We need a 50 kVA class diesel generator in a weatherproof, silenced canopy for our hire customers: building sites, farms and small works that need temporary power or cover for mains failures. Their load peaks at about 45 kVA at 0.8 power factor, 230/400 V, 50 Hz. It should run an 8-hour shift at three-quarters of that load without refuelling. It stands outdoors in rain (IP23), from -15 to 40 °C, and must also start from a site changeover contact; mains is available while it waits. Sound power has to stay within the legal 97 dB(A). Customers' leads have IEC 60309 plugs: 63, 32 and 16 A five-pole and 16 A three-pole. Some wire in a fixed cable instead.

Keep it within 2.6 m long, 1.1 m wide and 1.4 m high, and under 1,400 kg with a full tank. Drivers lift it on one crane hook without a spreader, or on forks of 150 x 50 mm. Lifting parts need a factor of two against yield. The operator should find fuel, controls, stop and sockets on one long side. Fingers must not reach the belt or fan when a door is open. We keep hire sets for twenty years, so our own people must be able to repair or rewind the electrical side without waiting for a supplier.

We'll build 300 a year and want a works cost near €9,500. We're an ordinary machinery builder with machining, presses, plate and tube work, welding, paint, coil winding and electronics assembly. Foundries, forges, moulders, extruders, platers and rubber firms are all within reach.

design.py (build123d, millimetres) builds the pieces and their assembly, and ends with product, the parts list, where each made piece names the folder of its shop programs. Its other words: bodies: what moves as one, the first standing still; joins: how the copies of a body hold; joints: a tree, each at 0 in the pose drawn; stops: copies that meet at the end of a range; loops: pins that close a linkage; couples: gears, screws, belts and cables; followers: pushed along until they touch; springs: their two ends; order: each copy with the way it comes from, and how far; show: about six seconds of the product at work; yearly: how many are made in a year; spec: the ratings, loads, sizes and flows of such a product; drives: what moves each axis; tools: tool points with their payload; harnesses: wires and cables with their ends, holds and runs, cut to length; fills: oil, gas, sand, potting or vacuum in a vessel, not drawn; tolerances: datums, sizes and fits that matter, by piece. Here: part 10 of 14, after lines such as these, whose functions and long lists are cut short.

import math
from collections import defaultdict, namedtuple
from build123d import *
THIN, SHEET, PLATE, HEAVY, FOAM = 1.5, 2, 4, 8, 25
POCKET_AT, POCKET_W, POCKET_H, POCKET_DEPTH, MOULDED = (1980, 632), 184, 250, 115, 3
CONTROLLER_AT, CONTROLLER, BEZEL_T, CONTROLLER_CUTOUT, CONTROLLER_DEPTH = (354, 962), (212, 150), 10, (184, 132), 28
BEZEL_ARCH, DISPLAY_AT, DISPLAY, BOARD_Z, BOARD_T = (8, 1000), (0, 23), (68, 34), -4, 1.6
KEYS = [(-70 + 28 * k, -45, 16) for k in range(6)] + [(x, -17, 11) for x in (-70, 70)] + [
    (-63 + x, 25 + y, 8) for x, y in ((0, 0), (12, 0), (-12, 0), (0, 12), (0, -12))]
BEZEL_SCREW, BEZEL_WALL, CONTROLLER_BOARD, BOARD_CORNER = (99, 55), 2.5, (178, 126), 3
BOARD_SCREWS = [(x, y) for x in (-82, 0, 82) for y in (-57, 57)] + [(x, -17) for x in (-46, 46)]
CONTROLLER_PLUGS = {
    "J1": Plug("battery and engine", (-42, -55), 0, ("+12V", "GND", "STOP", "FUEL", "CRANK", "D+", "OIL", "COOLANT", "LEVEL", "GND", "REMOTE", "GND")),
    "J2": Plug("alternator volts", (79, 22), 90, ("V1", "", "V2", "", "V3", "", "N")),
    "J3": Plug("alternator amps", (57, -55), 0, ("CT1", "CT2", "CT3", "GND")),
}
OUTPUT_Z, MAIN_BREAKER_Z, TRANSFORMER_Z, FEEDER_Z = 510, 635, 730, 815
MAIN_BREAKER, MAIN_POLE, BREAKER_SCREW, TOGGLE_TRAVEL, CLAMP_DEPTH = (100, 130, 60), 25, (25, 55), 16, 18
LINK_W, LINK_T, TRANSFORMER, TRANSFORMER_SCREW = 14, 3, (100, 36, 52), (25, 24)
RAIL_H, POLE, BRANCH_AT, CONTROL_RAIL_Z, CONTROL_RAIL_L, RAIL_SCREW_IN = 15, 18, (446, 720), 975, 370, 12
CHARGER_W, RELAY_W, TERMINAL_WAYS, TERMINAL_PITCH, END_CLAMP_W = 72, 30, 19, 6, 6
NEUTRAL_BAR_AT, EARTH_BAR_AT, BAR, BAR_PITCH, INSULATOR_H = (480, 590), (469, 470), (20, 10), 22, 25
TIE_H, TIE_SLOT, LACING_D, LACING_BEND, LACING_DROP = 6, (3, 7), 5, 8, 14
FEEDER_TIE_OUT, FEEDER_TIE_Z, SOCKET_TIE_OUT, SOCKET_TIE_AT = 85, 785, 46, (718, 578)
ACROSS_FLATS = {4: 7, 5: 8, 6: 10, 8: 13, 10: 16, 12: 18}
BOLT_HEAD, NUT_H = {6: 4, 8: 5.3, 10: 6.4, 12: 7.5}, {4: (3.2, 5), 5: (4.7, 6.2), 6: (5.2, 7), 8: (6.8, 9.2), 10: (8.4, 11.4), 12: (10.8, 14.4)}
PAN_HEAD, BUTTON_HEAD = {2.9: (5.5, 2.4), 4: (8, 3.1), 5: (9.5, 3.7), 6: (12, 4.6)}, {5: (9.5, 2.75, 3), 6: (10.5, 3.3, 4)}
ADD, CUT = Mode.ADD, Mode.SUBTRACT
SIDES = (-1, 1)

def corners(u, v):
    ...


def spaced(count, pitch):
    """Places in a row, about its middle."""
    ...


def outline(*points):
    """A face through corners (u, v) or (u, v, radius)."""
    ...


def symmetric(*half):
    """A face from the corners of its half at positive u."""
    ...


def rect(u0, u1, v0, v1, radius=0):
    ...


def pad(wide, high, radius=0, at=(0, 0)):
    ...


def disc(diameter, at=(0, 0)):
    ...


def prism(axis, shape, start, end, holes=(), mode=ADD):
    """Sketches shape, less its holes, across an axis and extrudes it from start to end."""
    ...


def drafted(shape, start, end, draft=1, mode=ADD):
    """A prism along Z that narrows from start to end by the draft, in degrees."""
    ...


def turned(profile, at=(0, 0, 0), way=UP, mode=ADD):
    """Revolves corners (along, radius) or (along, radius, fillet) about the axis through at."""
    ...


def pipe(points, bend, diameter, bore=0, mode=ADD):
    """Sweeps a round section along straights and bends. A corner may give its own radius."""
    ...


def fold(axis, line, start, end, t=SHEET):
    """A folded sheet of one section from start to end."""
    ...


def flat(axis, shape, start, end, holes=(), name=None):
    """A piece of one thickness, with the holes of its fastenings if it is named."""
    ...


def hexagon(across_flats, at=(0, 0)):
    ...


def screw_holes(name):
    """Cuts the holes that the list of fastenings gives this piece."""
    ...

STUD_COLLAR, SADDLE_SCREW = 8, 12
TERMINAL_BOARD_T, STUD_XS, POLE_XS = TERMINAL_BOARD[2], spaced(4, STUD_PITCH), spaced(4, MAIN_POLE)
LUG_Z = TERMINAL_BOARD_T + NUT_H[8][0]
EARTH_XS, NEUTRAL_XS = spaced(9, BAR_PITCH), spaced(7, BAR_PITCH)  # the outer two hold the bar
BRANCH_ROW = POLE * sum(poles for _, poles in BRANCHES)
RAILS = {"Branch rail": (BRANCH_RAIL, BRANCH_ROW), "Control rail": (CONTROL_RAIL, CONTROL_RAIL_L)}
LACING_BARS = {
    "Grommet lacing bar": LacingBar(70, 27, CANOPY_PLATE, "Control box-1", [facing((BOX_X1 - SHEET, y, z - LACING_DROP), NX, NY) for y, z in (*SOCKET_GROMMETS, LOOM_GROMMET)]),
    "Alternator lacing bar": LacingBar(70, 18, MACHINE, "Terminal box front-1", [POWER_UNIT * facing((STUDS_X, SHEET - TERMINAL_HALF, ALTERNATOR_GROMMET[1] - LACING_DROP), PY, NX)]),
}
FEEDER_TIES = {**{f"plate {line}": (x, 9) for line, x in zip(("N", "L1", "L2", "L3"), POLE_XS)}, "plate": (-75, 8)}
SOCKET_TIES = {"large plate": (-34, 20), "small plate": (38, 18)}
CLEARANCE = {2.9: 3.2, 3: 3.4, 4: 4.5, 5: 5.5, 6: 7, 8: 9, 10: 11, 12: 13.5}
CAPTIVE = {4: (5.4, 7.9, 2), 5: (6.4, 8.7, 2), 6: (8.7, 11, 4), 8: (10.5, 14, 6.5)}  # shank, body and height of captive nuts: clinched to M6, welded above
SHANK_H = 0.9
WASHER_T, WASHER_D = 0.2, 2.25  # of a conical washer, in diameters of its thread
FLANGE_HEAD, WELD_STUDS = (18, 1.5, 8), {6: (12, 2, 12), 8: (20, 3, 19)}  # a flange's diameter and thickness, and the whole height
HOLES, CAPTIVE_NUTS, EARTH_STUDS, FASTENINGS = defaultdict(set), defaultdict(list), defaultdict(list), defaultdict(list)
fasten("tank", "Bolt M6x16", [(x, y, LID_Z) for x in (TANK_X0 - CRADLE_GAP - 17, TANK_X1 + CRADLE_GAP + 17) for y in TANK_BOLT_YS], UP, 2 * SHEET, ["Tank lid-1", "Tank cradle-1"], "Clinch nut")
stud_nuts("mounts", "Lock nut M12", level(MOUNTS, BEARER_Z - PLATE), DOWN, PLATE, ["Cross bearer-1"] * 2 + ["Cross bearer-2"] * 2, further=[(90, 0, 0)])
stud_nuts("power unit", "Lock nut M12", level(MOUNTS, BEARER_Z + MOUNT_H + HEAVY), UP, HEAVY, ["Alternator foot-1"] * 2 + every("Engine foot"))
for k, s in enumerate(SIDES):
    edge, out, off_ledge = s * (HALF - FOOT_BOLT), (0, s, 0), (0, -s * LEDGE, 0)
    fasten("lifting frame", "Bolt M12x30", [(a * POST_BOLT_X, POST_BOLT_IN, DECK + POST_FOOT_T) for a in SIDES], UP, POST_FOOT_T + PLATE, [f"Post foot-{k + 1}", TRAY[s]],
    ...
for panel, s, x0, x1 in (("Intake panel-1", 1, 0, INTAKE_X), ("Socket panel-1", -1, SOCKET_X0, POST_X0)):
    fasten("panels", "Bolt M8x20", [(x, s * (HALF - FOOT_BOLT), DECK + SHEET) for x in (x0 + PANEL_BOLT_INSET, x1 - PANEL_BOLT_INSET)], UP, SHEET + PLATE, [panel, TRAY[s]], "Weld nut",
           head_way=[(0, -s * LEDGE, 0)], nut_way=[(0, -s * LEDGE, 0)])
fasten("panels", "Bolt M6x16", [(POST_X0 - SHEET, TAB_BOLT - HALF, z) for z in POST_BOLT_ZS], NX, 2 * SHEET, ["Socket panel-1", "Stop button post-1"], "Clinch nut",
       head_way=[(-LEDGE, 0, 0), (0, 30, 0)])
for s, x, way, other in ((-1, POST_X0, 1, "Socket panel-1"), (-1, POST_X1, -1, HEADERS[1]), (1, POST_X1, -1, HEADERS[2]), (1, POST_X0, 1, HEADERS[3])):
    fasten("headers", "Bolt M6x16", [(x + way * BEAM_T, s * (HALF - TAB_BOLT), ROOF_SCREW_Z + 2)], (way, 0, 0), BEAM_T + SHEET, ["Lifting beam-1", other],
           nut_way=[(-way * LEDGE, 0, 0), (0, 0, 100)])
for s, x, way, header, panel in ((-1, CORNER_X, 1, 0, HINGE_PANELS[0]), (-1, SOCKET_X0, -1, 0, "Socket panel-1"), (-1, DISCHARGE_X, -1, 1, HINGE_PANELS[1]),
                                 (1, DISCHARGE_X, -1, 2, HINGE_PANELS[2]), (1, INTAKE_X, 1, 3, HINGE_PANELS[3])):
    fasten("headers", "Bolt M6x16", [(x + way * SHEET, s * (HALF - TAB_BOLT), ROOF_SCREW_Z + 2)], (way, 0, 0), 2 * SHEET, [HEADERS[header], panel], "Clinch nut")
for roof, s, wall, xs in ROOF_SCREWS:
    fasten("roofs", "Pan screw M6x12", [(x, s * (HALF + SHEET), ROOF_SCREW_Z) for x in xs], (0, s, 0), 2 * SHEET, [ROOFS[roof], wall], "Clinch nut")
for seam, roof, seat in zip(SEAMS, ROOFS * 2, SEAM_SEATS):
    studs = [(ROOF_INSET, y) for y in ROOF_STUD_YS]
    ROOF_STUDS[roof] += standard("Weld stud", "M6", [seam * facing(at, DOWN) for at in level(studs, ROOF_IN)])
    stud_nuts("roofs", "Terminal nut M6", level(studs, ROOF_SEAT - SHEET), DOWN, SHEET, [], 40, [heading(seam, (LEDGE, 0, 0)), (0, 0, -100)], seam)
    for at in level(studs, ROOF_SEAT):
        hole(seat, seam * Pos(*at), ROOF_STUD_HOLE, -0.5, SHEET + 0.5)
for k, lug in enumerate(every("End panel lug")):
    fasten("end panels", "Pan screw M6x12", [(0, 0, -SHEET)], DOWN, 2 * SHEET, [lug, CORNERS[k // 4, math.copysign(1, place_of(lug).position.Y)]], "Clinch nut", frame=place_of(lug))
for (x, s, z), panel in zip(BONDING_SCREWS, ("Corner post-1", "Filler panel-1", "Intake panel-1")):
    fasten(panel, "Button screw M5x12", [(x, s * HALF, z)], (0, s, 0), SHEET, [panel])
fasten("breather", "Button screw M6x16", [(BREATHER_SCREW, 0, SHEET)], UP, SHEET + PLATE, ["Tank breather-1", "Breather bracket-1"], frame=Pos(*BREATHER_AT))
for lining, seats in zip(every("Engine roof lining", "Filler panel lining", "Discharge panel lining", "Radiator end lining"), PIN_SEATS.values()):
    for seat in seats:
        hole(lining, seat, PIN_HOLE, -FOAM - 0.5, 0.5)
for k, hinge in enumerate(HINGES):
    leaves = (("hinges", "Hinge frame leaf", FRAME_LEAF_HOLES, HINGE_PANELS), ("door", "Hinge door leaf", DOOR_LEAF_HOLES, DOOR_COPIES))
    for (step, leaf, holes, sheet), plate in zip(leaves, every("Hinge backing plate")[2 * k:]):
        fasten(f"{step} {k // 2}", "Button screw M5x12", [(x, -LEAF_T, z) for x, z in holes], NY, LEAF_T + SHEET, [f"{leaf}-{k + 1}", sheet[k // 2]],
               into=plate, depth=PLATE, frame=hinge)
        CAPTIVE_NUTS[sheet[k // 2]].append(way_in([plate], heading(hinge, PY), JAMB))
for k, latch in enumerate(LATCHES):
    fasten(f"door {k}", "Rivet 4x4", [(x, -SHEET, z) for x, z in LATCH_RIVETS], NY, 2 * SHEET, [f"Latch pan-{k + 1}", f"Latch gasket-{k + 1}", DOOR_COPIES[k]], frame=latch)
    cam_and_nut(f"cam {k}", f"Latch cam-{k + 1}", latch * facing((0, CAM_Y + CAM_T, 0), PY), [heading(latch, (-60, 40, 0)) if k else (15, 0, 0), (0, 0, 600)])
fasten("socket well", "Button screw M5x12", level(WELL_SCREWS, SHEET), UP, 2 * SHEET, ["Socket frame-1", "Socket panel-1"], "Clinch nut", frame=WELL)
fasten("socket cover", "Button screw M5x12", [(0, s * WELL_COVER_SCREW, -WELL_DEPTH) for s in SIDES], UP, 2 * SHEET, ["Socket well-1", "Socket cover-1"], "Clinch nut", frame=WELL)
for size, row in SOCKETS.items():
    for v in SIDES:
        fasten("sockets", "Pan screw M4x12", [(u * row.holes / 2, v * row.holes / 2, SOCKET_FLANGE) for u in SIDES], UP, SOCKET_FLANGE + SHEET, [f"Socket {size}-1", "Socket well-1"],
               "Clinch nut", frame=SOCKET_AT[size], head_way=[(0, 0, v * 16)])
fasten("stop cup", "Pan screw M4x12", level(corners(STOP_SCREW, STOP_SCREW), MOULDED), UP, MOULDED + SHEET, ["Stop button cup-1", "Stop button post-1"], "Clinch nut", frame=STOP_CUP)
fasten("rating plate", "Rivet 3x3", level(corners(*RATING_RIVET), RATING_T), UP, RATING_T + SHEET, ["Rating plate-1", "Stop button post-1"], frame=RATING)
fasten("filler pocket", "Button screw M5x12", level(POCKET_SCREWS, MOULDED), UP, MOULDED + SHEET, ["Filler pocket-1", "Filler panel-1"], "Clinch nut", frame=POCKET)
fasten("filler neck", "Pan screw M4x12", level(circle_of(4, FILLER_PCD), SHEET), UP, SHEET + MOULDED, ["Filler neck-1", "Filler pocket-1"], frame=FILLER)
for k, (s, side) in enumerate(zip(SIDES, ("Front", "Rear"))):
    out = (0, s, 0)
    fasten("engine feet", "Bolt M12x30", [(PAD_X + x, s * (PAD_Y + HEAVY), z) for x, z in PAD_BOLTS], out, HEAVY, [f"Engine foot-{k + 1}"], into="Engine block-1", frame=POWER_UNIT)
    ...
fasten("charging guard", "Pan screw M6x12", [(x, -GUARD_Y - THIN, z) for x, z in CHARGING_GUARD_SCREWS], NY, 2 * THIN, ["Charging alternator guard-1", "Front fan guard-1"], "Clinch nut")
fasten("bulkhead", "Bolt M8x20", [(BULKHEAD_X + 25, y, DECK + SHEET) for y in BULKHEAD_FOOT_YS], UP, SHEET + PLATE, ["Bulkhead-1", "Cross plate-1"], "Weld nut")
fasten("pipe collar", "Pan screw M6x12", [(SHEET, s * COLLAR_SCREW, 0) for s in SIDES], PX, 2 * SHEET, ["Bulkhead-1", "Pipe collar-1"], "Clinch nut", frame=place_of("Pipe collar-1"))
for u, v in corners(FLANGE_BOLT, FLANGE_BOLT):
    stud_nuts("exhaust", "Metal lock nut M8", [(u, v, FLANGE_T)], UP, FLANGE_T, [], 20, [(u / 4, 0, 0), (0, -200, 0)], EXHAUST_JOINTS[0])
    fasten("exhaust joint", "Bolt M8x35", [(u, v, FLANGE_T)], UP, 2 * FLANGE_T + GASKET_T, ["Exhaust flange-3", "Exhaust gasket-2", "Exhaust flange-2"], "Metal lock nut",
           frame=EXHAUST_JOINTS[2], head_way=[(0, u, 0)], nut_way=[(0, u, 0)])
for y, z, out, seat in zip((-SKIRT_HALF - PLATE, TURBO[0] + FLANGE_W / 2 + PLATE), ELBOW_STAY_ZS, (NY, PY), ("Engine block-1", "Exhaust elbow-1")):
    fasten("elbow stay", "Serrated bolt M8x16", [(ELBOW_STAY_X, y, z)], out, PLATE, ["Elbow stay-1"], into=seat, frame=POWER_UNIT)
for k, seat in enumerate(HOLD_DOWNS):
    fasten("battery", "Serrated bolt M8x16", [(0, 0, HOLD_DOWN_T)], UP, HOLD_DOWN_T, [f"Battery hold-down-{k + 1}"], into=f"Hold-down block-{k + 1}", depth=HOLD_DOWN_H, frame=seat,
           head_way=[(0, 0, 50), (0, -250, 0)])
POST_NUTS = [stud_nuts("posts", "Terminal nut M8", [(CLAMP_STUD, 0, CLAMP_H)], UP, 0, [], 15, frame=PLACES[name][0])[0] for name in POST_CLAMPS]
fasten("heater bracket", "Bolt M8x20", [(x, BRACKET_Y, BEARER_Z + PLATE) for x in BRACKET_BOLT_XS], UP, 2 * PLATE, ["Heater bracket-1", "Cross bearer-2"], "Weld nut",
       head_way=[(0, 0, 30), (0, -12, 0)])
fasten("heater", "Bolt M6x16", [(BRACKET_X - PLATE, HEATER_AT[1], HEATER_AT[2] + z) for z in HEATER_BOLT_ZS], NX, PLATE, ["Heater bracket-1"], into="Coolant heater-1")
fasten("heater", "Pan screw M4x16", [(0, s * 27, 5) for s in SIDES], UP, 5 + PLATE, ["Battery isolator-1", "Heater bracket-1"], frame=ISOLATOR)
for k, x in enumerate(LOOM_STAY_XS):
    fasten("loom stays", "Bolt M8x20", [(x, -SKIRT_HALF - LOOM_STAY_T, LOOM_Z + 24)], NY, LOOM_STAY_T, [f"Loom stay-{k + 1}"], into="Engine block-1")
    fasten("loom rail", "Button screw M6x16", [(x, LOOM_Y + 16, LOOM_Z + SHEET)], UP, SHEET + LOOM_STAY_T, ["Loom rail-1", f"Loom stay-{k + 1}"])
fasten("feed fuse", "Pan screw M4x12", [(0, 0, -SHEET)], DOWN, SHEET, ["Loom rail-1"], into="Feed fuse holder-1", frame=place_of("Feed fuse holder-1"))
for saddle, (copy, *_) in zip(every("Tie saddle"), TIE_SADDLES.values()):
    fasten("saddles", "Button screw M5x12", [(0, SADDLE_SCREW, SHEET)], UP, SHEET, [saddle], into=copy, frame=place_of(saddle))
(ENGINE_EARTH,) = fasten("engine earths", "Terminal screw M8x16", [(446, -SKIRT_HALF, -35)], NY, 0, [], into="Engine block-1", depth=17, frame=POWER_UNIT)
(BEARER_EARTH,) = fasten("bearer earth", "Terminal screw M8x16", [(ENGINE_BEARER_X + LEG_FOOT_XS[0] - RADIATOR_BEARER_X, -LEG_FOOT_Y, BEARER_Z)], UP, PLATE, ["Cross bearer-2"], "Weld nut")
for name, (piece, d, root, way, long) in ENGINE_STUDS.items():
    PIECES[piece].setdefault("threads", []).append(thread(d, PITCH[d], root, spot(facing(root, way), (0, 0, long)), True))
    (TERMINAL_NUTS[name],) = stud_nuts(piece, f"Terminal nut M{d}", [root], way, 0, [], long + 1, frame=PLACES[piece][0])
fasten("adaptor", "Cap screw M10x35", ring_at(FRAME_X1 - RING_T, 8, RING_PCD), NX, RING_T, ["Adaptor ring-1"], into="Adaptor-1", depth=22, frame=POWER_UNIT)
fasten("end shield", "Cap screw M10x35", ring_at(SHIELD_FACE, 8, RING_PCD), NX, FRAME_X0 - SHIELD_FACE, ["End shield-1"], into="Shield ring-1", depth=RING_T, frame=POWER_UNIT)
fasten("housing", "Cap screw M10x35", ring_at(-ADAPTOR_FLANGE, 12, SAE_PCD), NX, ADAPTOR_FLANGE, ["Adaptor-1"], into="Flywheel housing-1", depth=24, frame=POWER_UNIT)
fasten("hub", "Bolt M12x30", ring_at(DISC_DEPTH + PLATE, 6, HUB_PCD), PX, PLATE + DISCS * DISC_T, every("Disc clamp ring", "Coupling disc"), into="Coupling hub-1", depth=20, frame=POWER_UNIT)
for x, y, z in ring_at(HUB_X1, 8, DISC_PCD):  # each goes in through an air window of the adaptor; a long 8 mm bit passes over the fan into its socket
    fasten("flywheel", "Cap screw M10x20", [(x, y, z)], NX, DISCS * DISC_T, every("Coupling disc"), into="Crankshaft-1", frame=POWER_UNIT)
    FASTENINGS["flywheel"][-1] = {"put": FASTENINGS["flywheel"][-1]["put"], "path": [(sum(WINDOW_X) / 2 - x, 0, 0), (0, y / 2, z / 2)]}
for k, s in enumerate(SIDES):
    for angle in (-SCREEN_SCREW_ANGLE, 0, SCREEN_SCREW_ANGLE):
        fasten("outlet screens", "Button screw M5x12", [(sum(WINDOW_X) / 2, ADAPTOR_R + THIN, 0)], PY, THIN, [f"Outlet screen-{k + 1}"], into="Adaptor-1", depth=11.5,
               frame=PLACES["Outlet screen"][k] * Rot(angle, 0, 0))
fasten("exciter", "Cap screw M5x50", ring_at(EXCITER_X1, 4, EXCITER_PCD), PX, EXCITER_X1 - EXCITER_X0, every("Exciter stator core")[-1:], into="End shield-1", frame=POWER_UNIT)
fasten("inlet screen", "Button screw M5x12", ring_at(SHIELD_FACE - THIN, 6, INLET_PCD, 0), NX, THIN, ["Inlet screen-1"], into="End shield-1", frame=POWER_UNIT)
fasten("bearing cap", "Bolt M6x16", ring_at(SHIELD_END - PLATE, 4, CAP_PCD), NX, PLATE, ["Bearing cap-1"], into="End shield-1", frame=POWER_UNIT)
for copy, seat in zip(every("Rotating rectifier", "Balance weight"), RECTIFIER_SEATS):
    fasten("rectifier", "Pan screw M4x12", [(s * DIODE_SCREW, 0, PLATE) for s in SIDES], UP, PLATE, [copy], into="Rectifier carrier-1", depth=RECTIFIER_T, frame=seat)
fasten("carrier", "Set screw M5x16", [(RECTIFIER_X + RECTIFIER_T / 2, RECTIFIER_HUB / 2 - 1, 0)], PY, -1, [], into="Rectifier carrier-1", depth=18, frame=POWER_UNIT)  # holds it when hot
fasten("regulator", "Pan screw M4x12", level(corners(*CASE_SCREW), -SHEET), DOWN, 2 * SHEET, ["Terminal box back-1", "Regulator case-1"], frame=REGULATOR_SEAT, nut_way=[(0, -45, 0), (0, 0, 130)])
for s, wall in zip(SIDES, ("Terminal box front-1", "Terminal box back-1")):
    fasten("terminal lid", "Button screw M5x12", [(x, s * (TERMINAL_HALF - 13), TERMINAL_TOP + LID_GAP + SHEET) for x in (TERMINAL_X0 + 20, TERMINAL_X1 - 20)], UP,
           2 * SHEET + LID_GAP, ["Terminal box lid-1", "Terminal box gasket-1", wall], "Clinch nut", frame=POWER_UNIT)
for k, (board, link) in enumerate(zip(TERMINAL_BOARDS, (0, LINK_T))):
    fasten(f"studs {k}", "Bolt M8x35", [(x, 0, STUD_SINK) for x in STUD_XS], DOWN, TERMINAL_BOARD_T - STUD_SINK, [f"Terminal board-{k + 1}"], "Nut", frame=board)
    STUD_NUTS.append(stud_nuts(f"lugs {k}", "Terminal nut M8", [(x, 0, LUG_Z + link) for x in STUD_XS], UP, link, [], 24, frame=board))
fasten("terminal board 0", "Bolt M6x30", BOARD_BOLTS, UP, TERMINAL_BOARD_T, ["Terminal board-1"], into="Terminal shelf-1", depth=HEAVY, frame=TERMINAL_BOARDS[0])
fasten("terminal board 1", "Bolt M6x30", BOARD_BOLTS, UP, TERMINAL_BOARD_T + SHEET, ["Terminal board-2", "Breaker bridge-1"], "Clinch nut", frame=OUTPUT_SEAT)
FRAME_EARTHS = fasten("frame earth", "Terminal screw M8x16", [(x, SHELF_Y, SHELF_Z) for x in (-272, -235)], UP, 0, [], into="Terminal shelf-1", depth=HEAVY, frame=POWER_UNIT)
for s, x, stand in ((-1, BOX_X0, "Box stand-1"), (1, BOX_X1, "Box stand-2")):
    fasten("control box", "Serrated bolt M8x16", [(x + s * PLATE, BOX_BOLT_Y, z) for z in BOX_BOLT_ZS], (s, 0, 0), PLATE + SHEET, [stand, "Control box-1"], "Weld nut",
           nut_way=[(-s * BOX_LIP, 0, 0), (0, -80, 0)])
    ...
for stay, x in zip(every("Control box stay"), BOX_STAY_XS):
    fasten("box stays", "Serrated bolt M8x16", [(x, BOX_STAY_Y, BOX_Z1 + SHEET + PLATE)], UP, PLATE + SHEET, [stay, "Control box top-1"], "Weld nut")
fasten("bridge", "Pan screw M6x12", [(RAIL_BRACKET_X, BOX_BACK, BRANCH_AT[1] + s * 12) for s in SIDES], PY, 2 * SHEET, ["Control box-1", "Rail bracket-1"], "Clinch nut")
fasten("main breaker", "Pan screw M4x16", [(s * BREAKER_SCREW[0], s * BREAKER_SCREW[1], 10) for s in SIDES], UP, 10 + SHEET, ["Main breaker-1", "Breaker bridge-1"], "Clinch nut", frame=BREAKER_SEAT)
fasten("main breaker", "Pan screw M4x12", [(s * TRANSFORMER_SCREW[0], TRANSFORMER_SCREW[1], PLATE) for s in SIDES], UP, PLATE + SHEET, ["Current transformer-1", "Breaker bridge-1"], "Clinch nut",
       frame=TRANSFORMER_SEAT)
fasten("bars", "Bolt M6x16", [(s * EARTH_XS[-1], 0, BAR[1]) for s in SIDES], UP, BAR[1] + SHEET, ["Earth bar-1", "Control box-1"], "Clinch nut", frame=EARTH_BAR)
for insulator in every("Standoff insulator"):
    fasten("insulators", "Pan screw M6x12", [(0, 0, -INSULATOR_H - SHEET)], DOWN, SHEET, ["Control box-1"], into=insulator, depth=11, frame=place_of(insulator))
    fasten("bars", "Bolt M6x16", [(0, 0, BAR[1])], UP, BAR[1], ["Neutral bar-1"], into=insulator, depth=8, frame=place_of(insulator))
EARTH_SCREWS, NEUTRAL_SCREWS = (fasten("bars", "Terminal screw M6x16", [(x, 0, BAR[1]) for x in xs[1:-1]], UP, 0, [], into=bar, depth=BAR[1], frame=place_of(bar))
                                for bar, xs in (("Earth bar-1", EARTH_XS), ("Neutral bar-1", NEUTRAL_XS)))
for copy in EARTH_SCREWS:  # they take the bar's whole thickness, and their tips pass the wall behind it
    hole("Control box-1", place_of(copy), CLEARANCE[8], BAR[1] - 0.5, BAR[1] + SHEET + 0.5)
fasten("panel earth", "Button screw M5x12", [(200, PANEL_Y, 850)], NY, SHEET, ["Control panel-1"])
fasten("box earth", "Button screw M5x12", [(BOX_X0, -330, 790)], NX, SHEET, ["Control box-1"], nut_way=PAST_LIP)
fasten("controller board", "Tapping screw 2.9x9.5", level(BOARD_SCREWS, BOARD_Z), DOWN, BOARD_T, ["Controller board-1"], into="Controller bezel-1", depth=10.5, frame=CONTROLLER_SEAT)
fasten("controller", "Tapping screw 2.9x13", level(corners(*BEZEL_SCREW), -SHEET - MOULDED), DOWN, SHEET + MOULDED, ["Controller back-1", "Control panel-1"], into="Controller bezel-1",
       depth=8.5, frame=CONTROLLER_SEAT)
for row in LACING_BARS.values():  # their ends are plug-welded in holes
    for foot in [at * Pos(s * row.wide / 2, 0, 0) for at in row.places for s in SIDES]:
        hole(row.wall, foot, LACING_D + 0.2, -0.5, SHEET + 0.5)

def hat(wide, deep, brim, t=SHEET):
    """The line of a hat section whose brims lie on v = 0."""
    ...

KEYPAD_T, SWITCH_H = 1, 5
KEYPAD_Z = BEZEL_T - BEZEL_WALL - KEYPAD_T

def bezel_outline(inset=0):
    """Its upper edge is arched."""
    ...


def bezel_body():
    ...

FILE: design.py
def make_controller_bezel():
    inside = BEZEL_T - BEZEL_WALL
    with BuildPart() as room:
        drafted(bezel_outline(BEZEL_WALL), 0, inside)
        fillet(room.edges().group_by(Axis.Z)[-1], 1.2)
    with BuildPart() as piece:
        add(bezel_body())
        add(room.part, mode=CUT)
        for places, foot in ((BOARD_SCREWS, BOARD_Z + BOARD_T), (corners(*BEZEL_SCREW), 0)):
            for at in places:
                turned([(foot, 0), (foot, 2.9), (inside, 3.1, 0.8), (inside, 4), (inside + 1, 4), (inside + 1, 0)], (*at, 0))
        prism("Z", [pad(*DISPLAY, 1, DISPLAY_AT)] + [disc(d + 0.6, (x, y)) for x, y, d in KEYS], inside, BEZEL_T, mode=CUT)
        for at, way, d, depth in sorted(HOLES["Controller bezel"]):  # drafted pilot holes
            turned([(0, 0), (0, d / 2 + 0.05), (depth, d / 2 - 0.05, 0.7), (depth, 0)], at, way, CUT)
    return piece.part


def controller_tub(wall):
    """The room behind the board, grown by wall."""
    with BuildPart() as tub:
        drafted(pad(*[size + 2 * wall for size in CONTROLLER_CUTOUT], 3 + wall), -SHEET, -CONTROLLER_DEPTH - wall)
        fillet(tub.edges().group_by(Axis.Z)[0], 1 + wall)
    return tub.part


def controller_back_body():
    with BuildPart() as body:
        prism("Z", pad(CONTROLLER[0] - 2, CONTROLLER_CUTOUT[1] + 12, 6), -SHEET - MOULDED, -SHEET)
        add(controller_tub(BEZEL_WALL))
        fillet(body.faces().filter_by(Plane.XY).sort_by(Axis.Z)[-2].inner_wires()[0].edges(), BEZEL_WALL / 2)
    return body.part


def make_controller_back():
    """The plugs go in through the openings in its floor."""
    openings = [Pos(*plug.at) * Rot(0, 0, plug.turn) * pad(5.08 * len(plug.nets) + 8, 19, 2) for plug in CONTROLLER_PLUGS.values()]
    with BuildPart() as piece:
        add(controller_back_body())
        add(controller_tub(0), mode=CUT)
        fillet(piece.faces().sort_by(Axis.Z)[-1].inner_wires()[0].edges(), 1.5 * BEZEL_WALL)
        prism("Z", openings, -CONTROLLER_DEPTH - BEZEL_WALL, -CONTROLLER_DEPTH, mode=CUT)
        screw_holes("Controller back")
    return piece.part


def make_controller_keypad():
    """A silicone mat on four feet between bezel and board; each key's stem stands over a switch."""
    face, board = KEYPAD_Z + KEYPAD_T, BOARD_Z + BOARD_T
    with BuildPart() as piece:
        prism("Z", outline((-82, 46, 3), (-82, -56, 14), (82, -56, 14), (82, -7, 3), (-43, -7, 3), (-43, 46, 3)), KEYPAD_Z, face, [disc(7.4, at) for at in BOARD_SCREWS])
        for x, y, d in KEYS:
            turned([(board + SWITCH_H + 0.2, 0), (board + SWITCH_H + 0.2, 1.8), (KEYPAD_Z, 2), (face, 2), (face, d / 2), (BEZEL_T + 1, d / 2 - 0.2), (BEZEL_T + 1.5, d / 2 - 0.8),
                    (BEZEL_T + 1.5, 0)], (x, y, 0))
        for at in ((-77, 42), (-48, 42), (-56, -45), (56, -45)):
            turned([(board, 0), (board, 2.2), (KEYPAD_Z, 2.5), (KEYPAD_Z, 0)], (*at, 0))
    return piece.part


def make_controller_board():
    return flat("Z", pad(*CONTROLLER_BOARD, BOARD_CORNER), 0, BOARD_T, name="Controller board")


def make_display():
    return flat("Z", pad(DISPLAY[0] + 10, DISPLAY[1] + 12, 1, DISPLAY_AT), BOARD_Z + BOARD_T, BEZEL_T - BEZEL_WALL)


def make_din_rail(name):
    """IEC 60715, 35 x 15."""
    with BuildPart() as piece:
        prism("X", symmetric((0, -RAIL_H), (13.5, -RAIL_H), (13.5, -THIN), (17.5, -THIN), (17.5, 0), (12, 0), (12, THIN - RAIL_H)), -RAILS[name][1] / 2, RAILS[name][1] / 2)
        screw_holes(name)
    return piece.part


def rail_device(wide, *side):
    """A case from the corners (y, z) of its half side, on a DIN foot with a catch behind each lip of the rail."""
    foot = [(17.7, 0), (17.7, -THIN), (16.4, -THIN), (17.7, -5), (side[0][0], -5)]
    prism("X", symmetric(*foot, *side), -wide / 2, wide / 2)


MODULE_HALF, TERMINAL_HALF_H, ENTRY_Z = 42, 24, 20  # to the faces that the wires enter, and their height over the rail
COMB_Z = 8


def comb_pins(xs, thick=2):
    return [pad(5, thick, 0, (x, COMB_Z)) for x in xs]


def make_modular_breaker(poles):
    xs = spaced(poles, POLE)
    with BuildPart() as piece:
        rail_device(poles * POLE - 0.2, (MODULE_HALF, 44), (22.5, 44), (22.5, 62, 2))
        prism("X", rect(0, 9, 60, 72, 2), xs[0] - 6, xs[-1] + 6)
        prism("Z", [disc(7, (x, s * 33)) for x in xs for s in SIDES], 38, 44, mode=CUT)
        for s in SIDES:
            prism("Y", [pad(10, 10, 0, (x, ENTRY_Z)) for x in xs], s * 30, s * MODULE_HALF, mode=CUT)
        prism("Y", comb_pins(xs, 1.9), 30, MODULE_HALF, mode=CUT)  # spring jaws for the busbar
    return piece.part


def make_comb_busbar():
    """Takes the three phases from the residual current breaker to the others."""
    xs = spaced(BRANCH_ROW // POLE - 1, POLE)
    with BuildPart() as piece:
        prism("X", rect(MODULE_HALF, MODULE_HALF + 16, COMB_Z - 6, COMB_Z + 6, 2), xs[0] - 7, xs[-1] + 7)
        prism("Y", comb_pins(xs), 31, MODULE_HALF)
    return piece.part


def make_main_breaker():
    wide, high, deep = MAIN_BREAKER
    with BuildPart() as piece:
        prism("Z", pad(wide, high, 2), 0, deep)
        prism("Z", pad(wide, 50, 2), deep, deep + 8)
        for s in SIDES:
            prism("Y", [pad(LINK_W + 1, 14, 0, (x, LUG_Z + 7)) for x in POLE_XS], s * (high / 2 - CLAMP_DEPTH), s * high / 2, mode=CUT)
            prism("Z", disc(9, (s * BREAKER_SCREW[0], s * BREAKER_SCREW[1])), 10, deep, mode=CUT)
        prism("Z", pad(14.2, 10 + TOGGLE_TRAVEL), deep - 4, deep + 8, mode=CUT)
        prism("Z", pad(20.2, 22 + TOGGLE_TRAVEL), deep - 4.1, deep + 0.1, mode=CUT)
        screw_holes("Main breaker")
    return piece.part


def make_main_breaker_toggle():
    deep, at = MAIN_BREAKER[2], (0, -TOGGLE_TRAVEL / 2)
    with BuildPart() as piece:
        prism("Z", pad(20, 20, 0, at), deep - 4, deep)
        prism("Z", pad(14, 10, 2, at), deep, deep + 24)
    return piece.part


def link(k):
    """From a stud of the output board into the main breaker's clamp."""
    across, tip, half = POLE_XS[k] - STUD_XS[k], MAIN_BREAKER_Z - MAIN_BREAKER[1] / 2 + CLAMP_DEPTH - 1 - OUTPUT_Z, LINK_W / 2
    right = [(half, -10, 3), (half, 24, 8), (across + half, 50, 8), (across + half, tip, 1)]
    left = [(across - half, tip, 1), (across - half, 46, 8), (-half, 20, 8), (-half, -10, 3)]
    return flat("Z", [outline(*right, *left), disc(22)], -LINK_T / 2, LINK_T / 2, [disc(CLEARANCE[8])])


def make_inner_link():
    return link(2)


def make_outer_link():
    return link(3)


def make_current_transformer():
    with BuildPart() as piece:
        prism("Z", pad(*TRANSFORMER[:2], 3), 0, TRANSFORMER[2])
        prism("Z", [pad(12, 16, 3, (s * TRANSFORMER_SCREW[0], TRANSFORMER_SCREW[1] - 2)) for s in SIDES], 0, PLATE)
        prism("Y", [pad(16, 22, 7, (x, LUG_Z + 7)) for x in POLE_XS], -TRANSFORMER[1] / 2, TRANSFORMER[1] / 2, mode=CUT)
        screw_holes("Current transformer")
    return piece.part


def make_battery_charger():
    with BuildPart() as piece:
        rail_device(CHARGER_W - 0.2, (MODULE_HALF, 30), (32, 30), (32, 62, 4))
        prism("Z", [pad(4, 50, 0, (x, 0)) for x in spaced(7, 9)], 59, 62, mode=CUT)
    return piece.part


def make_relay():
    with BuildPart() as piece:
        rail_device(RELAY_W - 0.2, (MODULE_HALF, 28), (14, 28), (14, 58, 2))
    return piece.part


def make_fuse_holder():
    with BuildPart() as piece:
        rail_device(POLE - 0.2, (MODULE_HALF, 40), (22.5, 40), (22.5, 58, 3))
    return piece.part


def make_terminal_block():
    with BuildPart() as piece:
        rail_device(TERMINAL_WAYS * TERMINAL_PITCH, (TERMINAL_HALF_H, 28), (14, 38))
        prism("Z", [disc(4, (x, s * 9)) for x in spaced(TERMINAL_WAYS, TERMINAL_PITCH) for s in SIDES], 30, 38, mode=CUT)
    return piece.part


def make_end_clamp():
    with BuildPart() as piece:
        rail_device(END_CLAMP_W, (TERMINAL_HALF_H, 18), (12, 28, 2))
    return piece.part


def make_earth_bar():
    return flat("Z", pad(len(EARTH_XS) * BAR_PITCH, BAR[0]), 0, BAR[1], name="Earth bar")


def make_neutral_bar():
    return flat("Z", pad(len(NEUTRAL_XS) * BAR_PITCH, BAR[0]), 0, BAR[1], name="Neutral bar")


def make_standoff_insulator():
    return flat("Z", hexagon(20), -INSULATOR_H, 0, name="Standoff insulator")


def lacing_way(name):
    half, high = LACING_BARS[name].wide / 2, LACING_BARS[name].high
    return [(-half, 0, -SHEET), (-half, 0, high), (half, 0, high), (half, 0, -SHEET)]


def lacing_bar(name):
    with BuildPart() as piece:
        pipe(lacing_way(name), LACING_BEND, LACING_D)
    return piece.part


def make_grommet_lacing_bar():
    return lacing_bar("Grommet lacing bar")


def make_alternator_lacing_bar():
    return lacing_bar("Alternator lacing bar")


def tie_slots(bundles):
    prism("Z", [pad(*TIE_SLOT, 1, (x + s * (d + TIE_SLOT[0]) / 2, 0)) for x, d in bundles.values() for s in SIDES], -SHEET, 0, mode=CUT)


def make_feeder_tie_plate():
    """A shelf under the feeder's grommet; its foot lies between those of the breaker bridge."""
    half, left, nose, foot = 55, -90, -12, 24
    with BuildPart() as piece:
        fold("X", [(nose, 0), (FEEDER_TIE_OUT, 0), (FEEDER_TIE_OUT, -foot)], -half, half, -SHEET)
        prism("Z", outline((-half, nose), (-half, -nose), (left, -nose, 5), (left, nose, 5)), -SHEET, 0)
        tie_slots(FEEDER_TIES)
    return piece.part


def make_socket_tie_plate():
    long, brim, wide = 128, 16, 20
    with BuildPart() as piece:
        fold("Y", [(u, v - SOCKET_TIE_OUT) for u, v in hat(long, SOCKET_TIE_OUT, brim)], -wide / 2, wide / 2, -SHEET)
        tie_slots(SOCKET_TIES)
    return piece.part


def tie_mount(foot, name=None):
    """The tie passes across under the bridge, on which the cable lies along x."""
    with BuildPart() as piece:
        prism("Z", foot, 0, SHEET)
        prism("Y", rect(-5, 5, 0, TIE_H), -4, 4, [rect(-3, 3, SHEET, TIE_H - 2)])
        screw_holes(name)
    return piece.part


def make_tie_base():
    return tie_mount(pad(20, 20, 2))


def make_tie_saddle():
    return tie_mount(rect(-7, 7, -7, SADDLE_SCREW + 7, 3), "Tie saddle")


# ======================================================================================================================
# Standard parts
# ======================================================================================================================
def make_bolt(d, length):
    with BuildPart() as piece:
        prism("Z", hexagon(ACROSS_FLATS[d]), 0, BOLT_HEAD[d])
        prism("Z", disc(d), -length, 0)
    return piece.part


def make_serrated_bolt(d, length):
    flange_d, flange_t, high = FLANGE_HEAD
    with BuildPart() as piece:
        turned([(-length, 0), (-length, d / 2), (0, d / 2), (0, flange_d / 2), (flange_t, flange_d / 2), (2 * flange_t, d / 2), (2 * flange_t, 0)])
        prism("Z", hexagon(ACROSS_FLATS[d]), 0, high)
    return piece.part


def make_cap_screw(d, length):
    with BuildPart() as piece:
        turned([(-length, 0), (-length, d / 2), (0, d / 2), (0, 0.8 * d), (d, 0.8 * d), (d, 0)])
        prism("Z", hexagon(0.8 * d), d / 2, d, mode=CUT)
    return piece.part


def make_pan_screw(d, length):
    head, high = PAN_HEAD[d]
    with BuildPart() as piece:
        turned([(-length, 0), (-length, d / 2), (0, d / 2), (0, head / 2), (high, head / 2, 0.55 * high), (high, 0)])
        prism("Z", [pad(d, d / 5), pad(d / 5, d)], high / 2, high, mode=CUT)
    return piece.part


def make_button_screw(d, length):
    head, high, key = BUTTON_HEAD[d]
    with BuildPart() as piece:
        turned([(-length, 0), (-length, d / 2), (0, d / 2), (0, head / 2), (high, head / 2, 0.85 * high), (high, 0)])
        prism("Z", hexagon(key), high / 3, high, mode=CUT)
    return piece.part


def make_set_screw(d, length):
    with BuildPart() as piece:
        turned([(-length, 0), (-length, d / 2 - 0.6), (0.6 - length, d / 2), (0, d / 2), (0, 0)])
        prism("Z", hexagon(d / 2), -d / 2, 0, mode=CUT)
    return piece.part


def make_rivet(d, grip):
    head, high = 0.875 * d, 0.6 * d
    with BuildPart() as piece:
        turned([(high, 0), (high, head, 0.9 * high), (0, head), (0, d / 2), (-grip, d / 2), (-grip, head), (-grip - high, head, 0.9 * high), (-grip - high, 0)])
    return piece.part


def make_nut(d):
    return flat("Z", hexagon(ACROSS_FLATS[d]), 0, NUT_H[d][0], [disc(d)])


def make_lock_nut(d):
    with BuildPart() as piece:
        add(make_nut(d))
        prism("Z", disc(0.9 * ACROSS_FLATS[d]), *NUT_H[d], [disc(d)])
    return piece.part


def make_terminal_nut(d):
    with BuildPart() as piece:
        prism("Z", disc(WASHER_D * d), 0, WASHER_T * d, [disc(d)])
        add(Pos(0, 0, WASHER_T * d) * make_nut(d))
    return piece.part


def make_terminal_screw(d, length):
    """Its conical washer is drawn pressed flat."""
    with BuildPart() as piece:
        prism("Z", disc(WASHER_D * d), 0, WASHER_T * d)
        add(Pos(0, 0, WASHER_T * d) * make_bolt(d, length))
    return piece.part


def make_weld_stud(d):
    flange_d, flange_t, high = WELD_STUDS[d]
    with BuildPart() as piece:
        turned([(0, 0), (0, flange_d / 2), (flange_t, flange_d / 2), (flange_t, d / 2), (high, d / 2), (high, 0)])
    return piece.part


def make_clinch_nut(d):
    shank, body, high = CAPTIVE[d]
    with BuildPart() as piece:
        turned([(-SHANK_H, d / 2), (-SHANK_H, shank / 2), (0, shank / 2), (0, body / 2), (high, body / 2), (high, d / 2)])
    return piece.part


def make_weld_nut(d):
    shank, across_flats, high = CAPTIVE[d]
    with BuildPart() as piece:
        prism("Z", hexagon(across_flats), 0, high, [disc(d)])
        prism("Z", disc(shank - 0.1), -SHANK_H, 0, [disc(d)])
    return piece.part
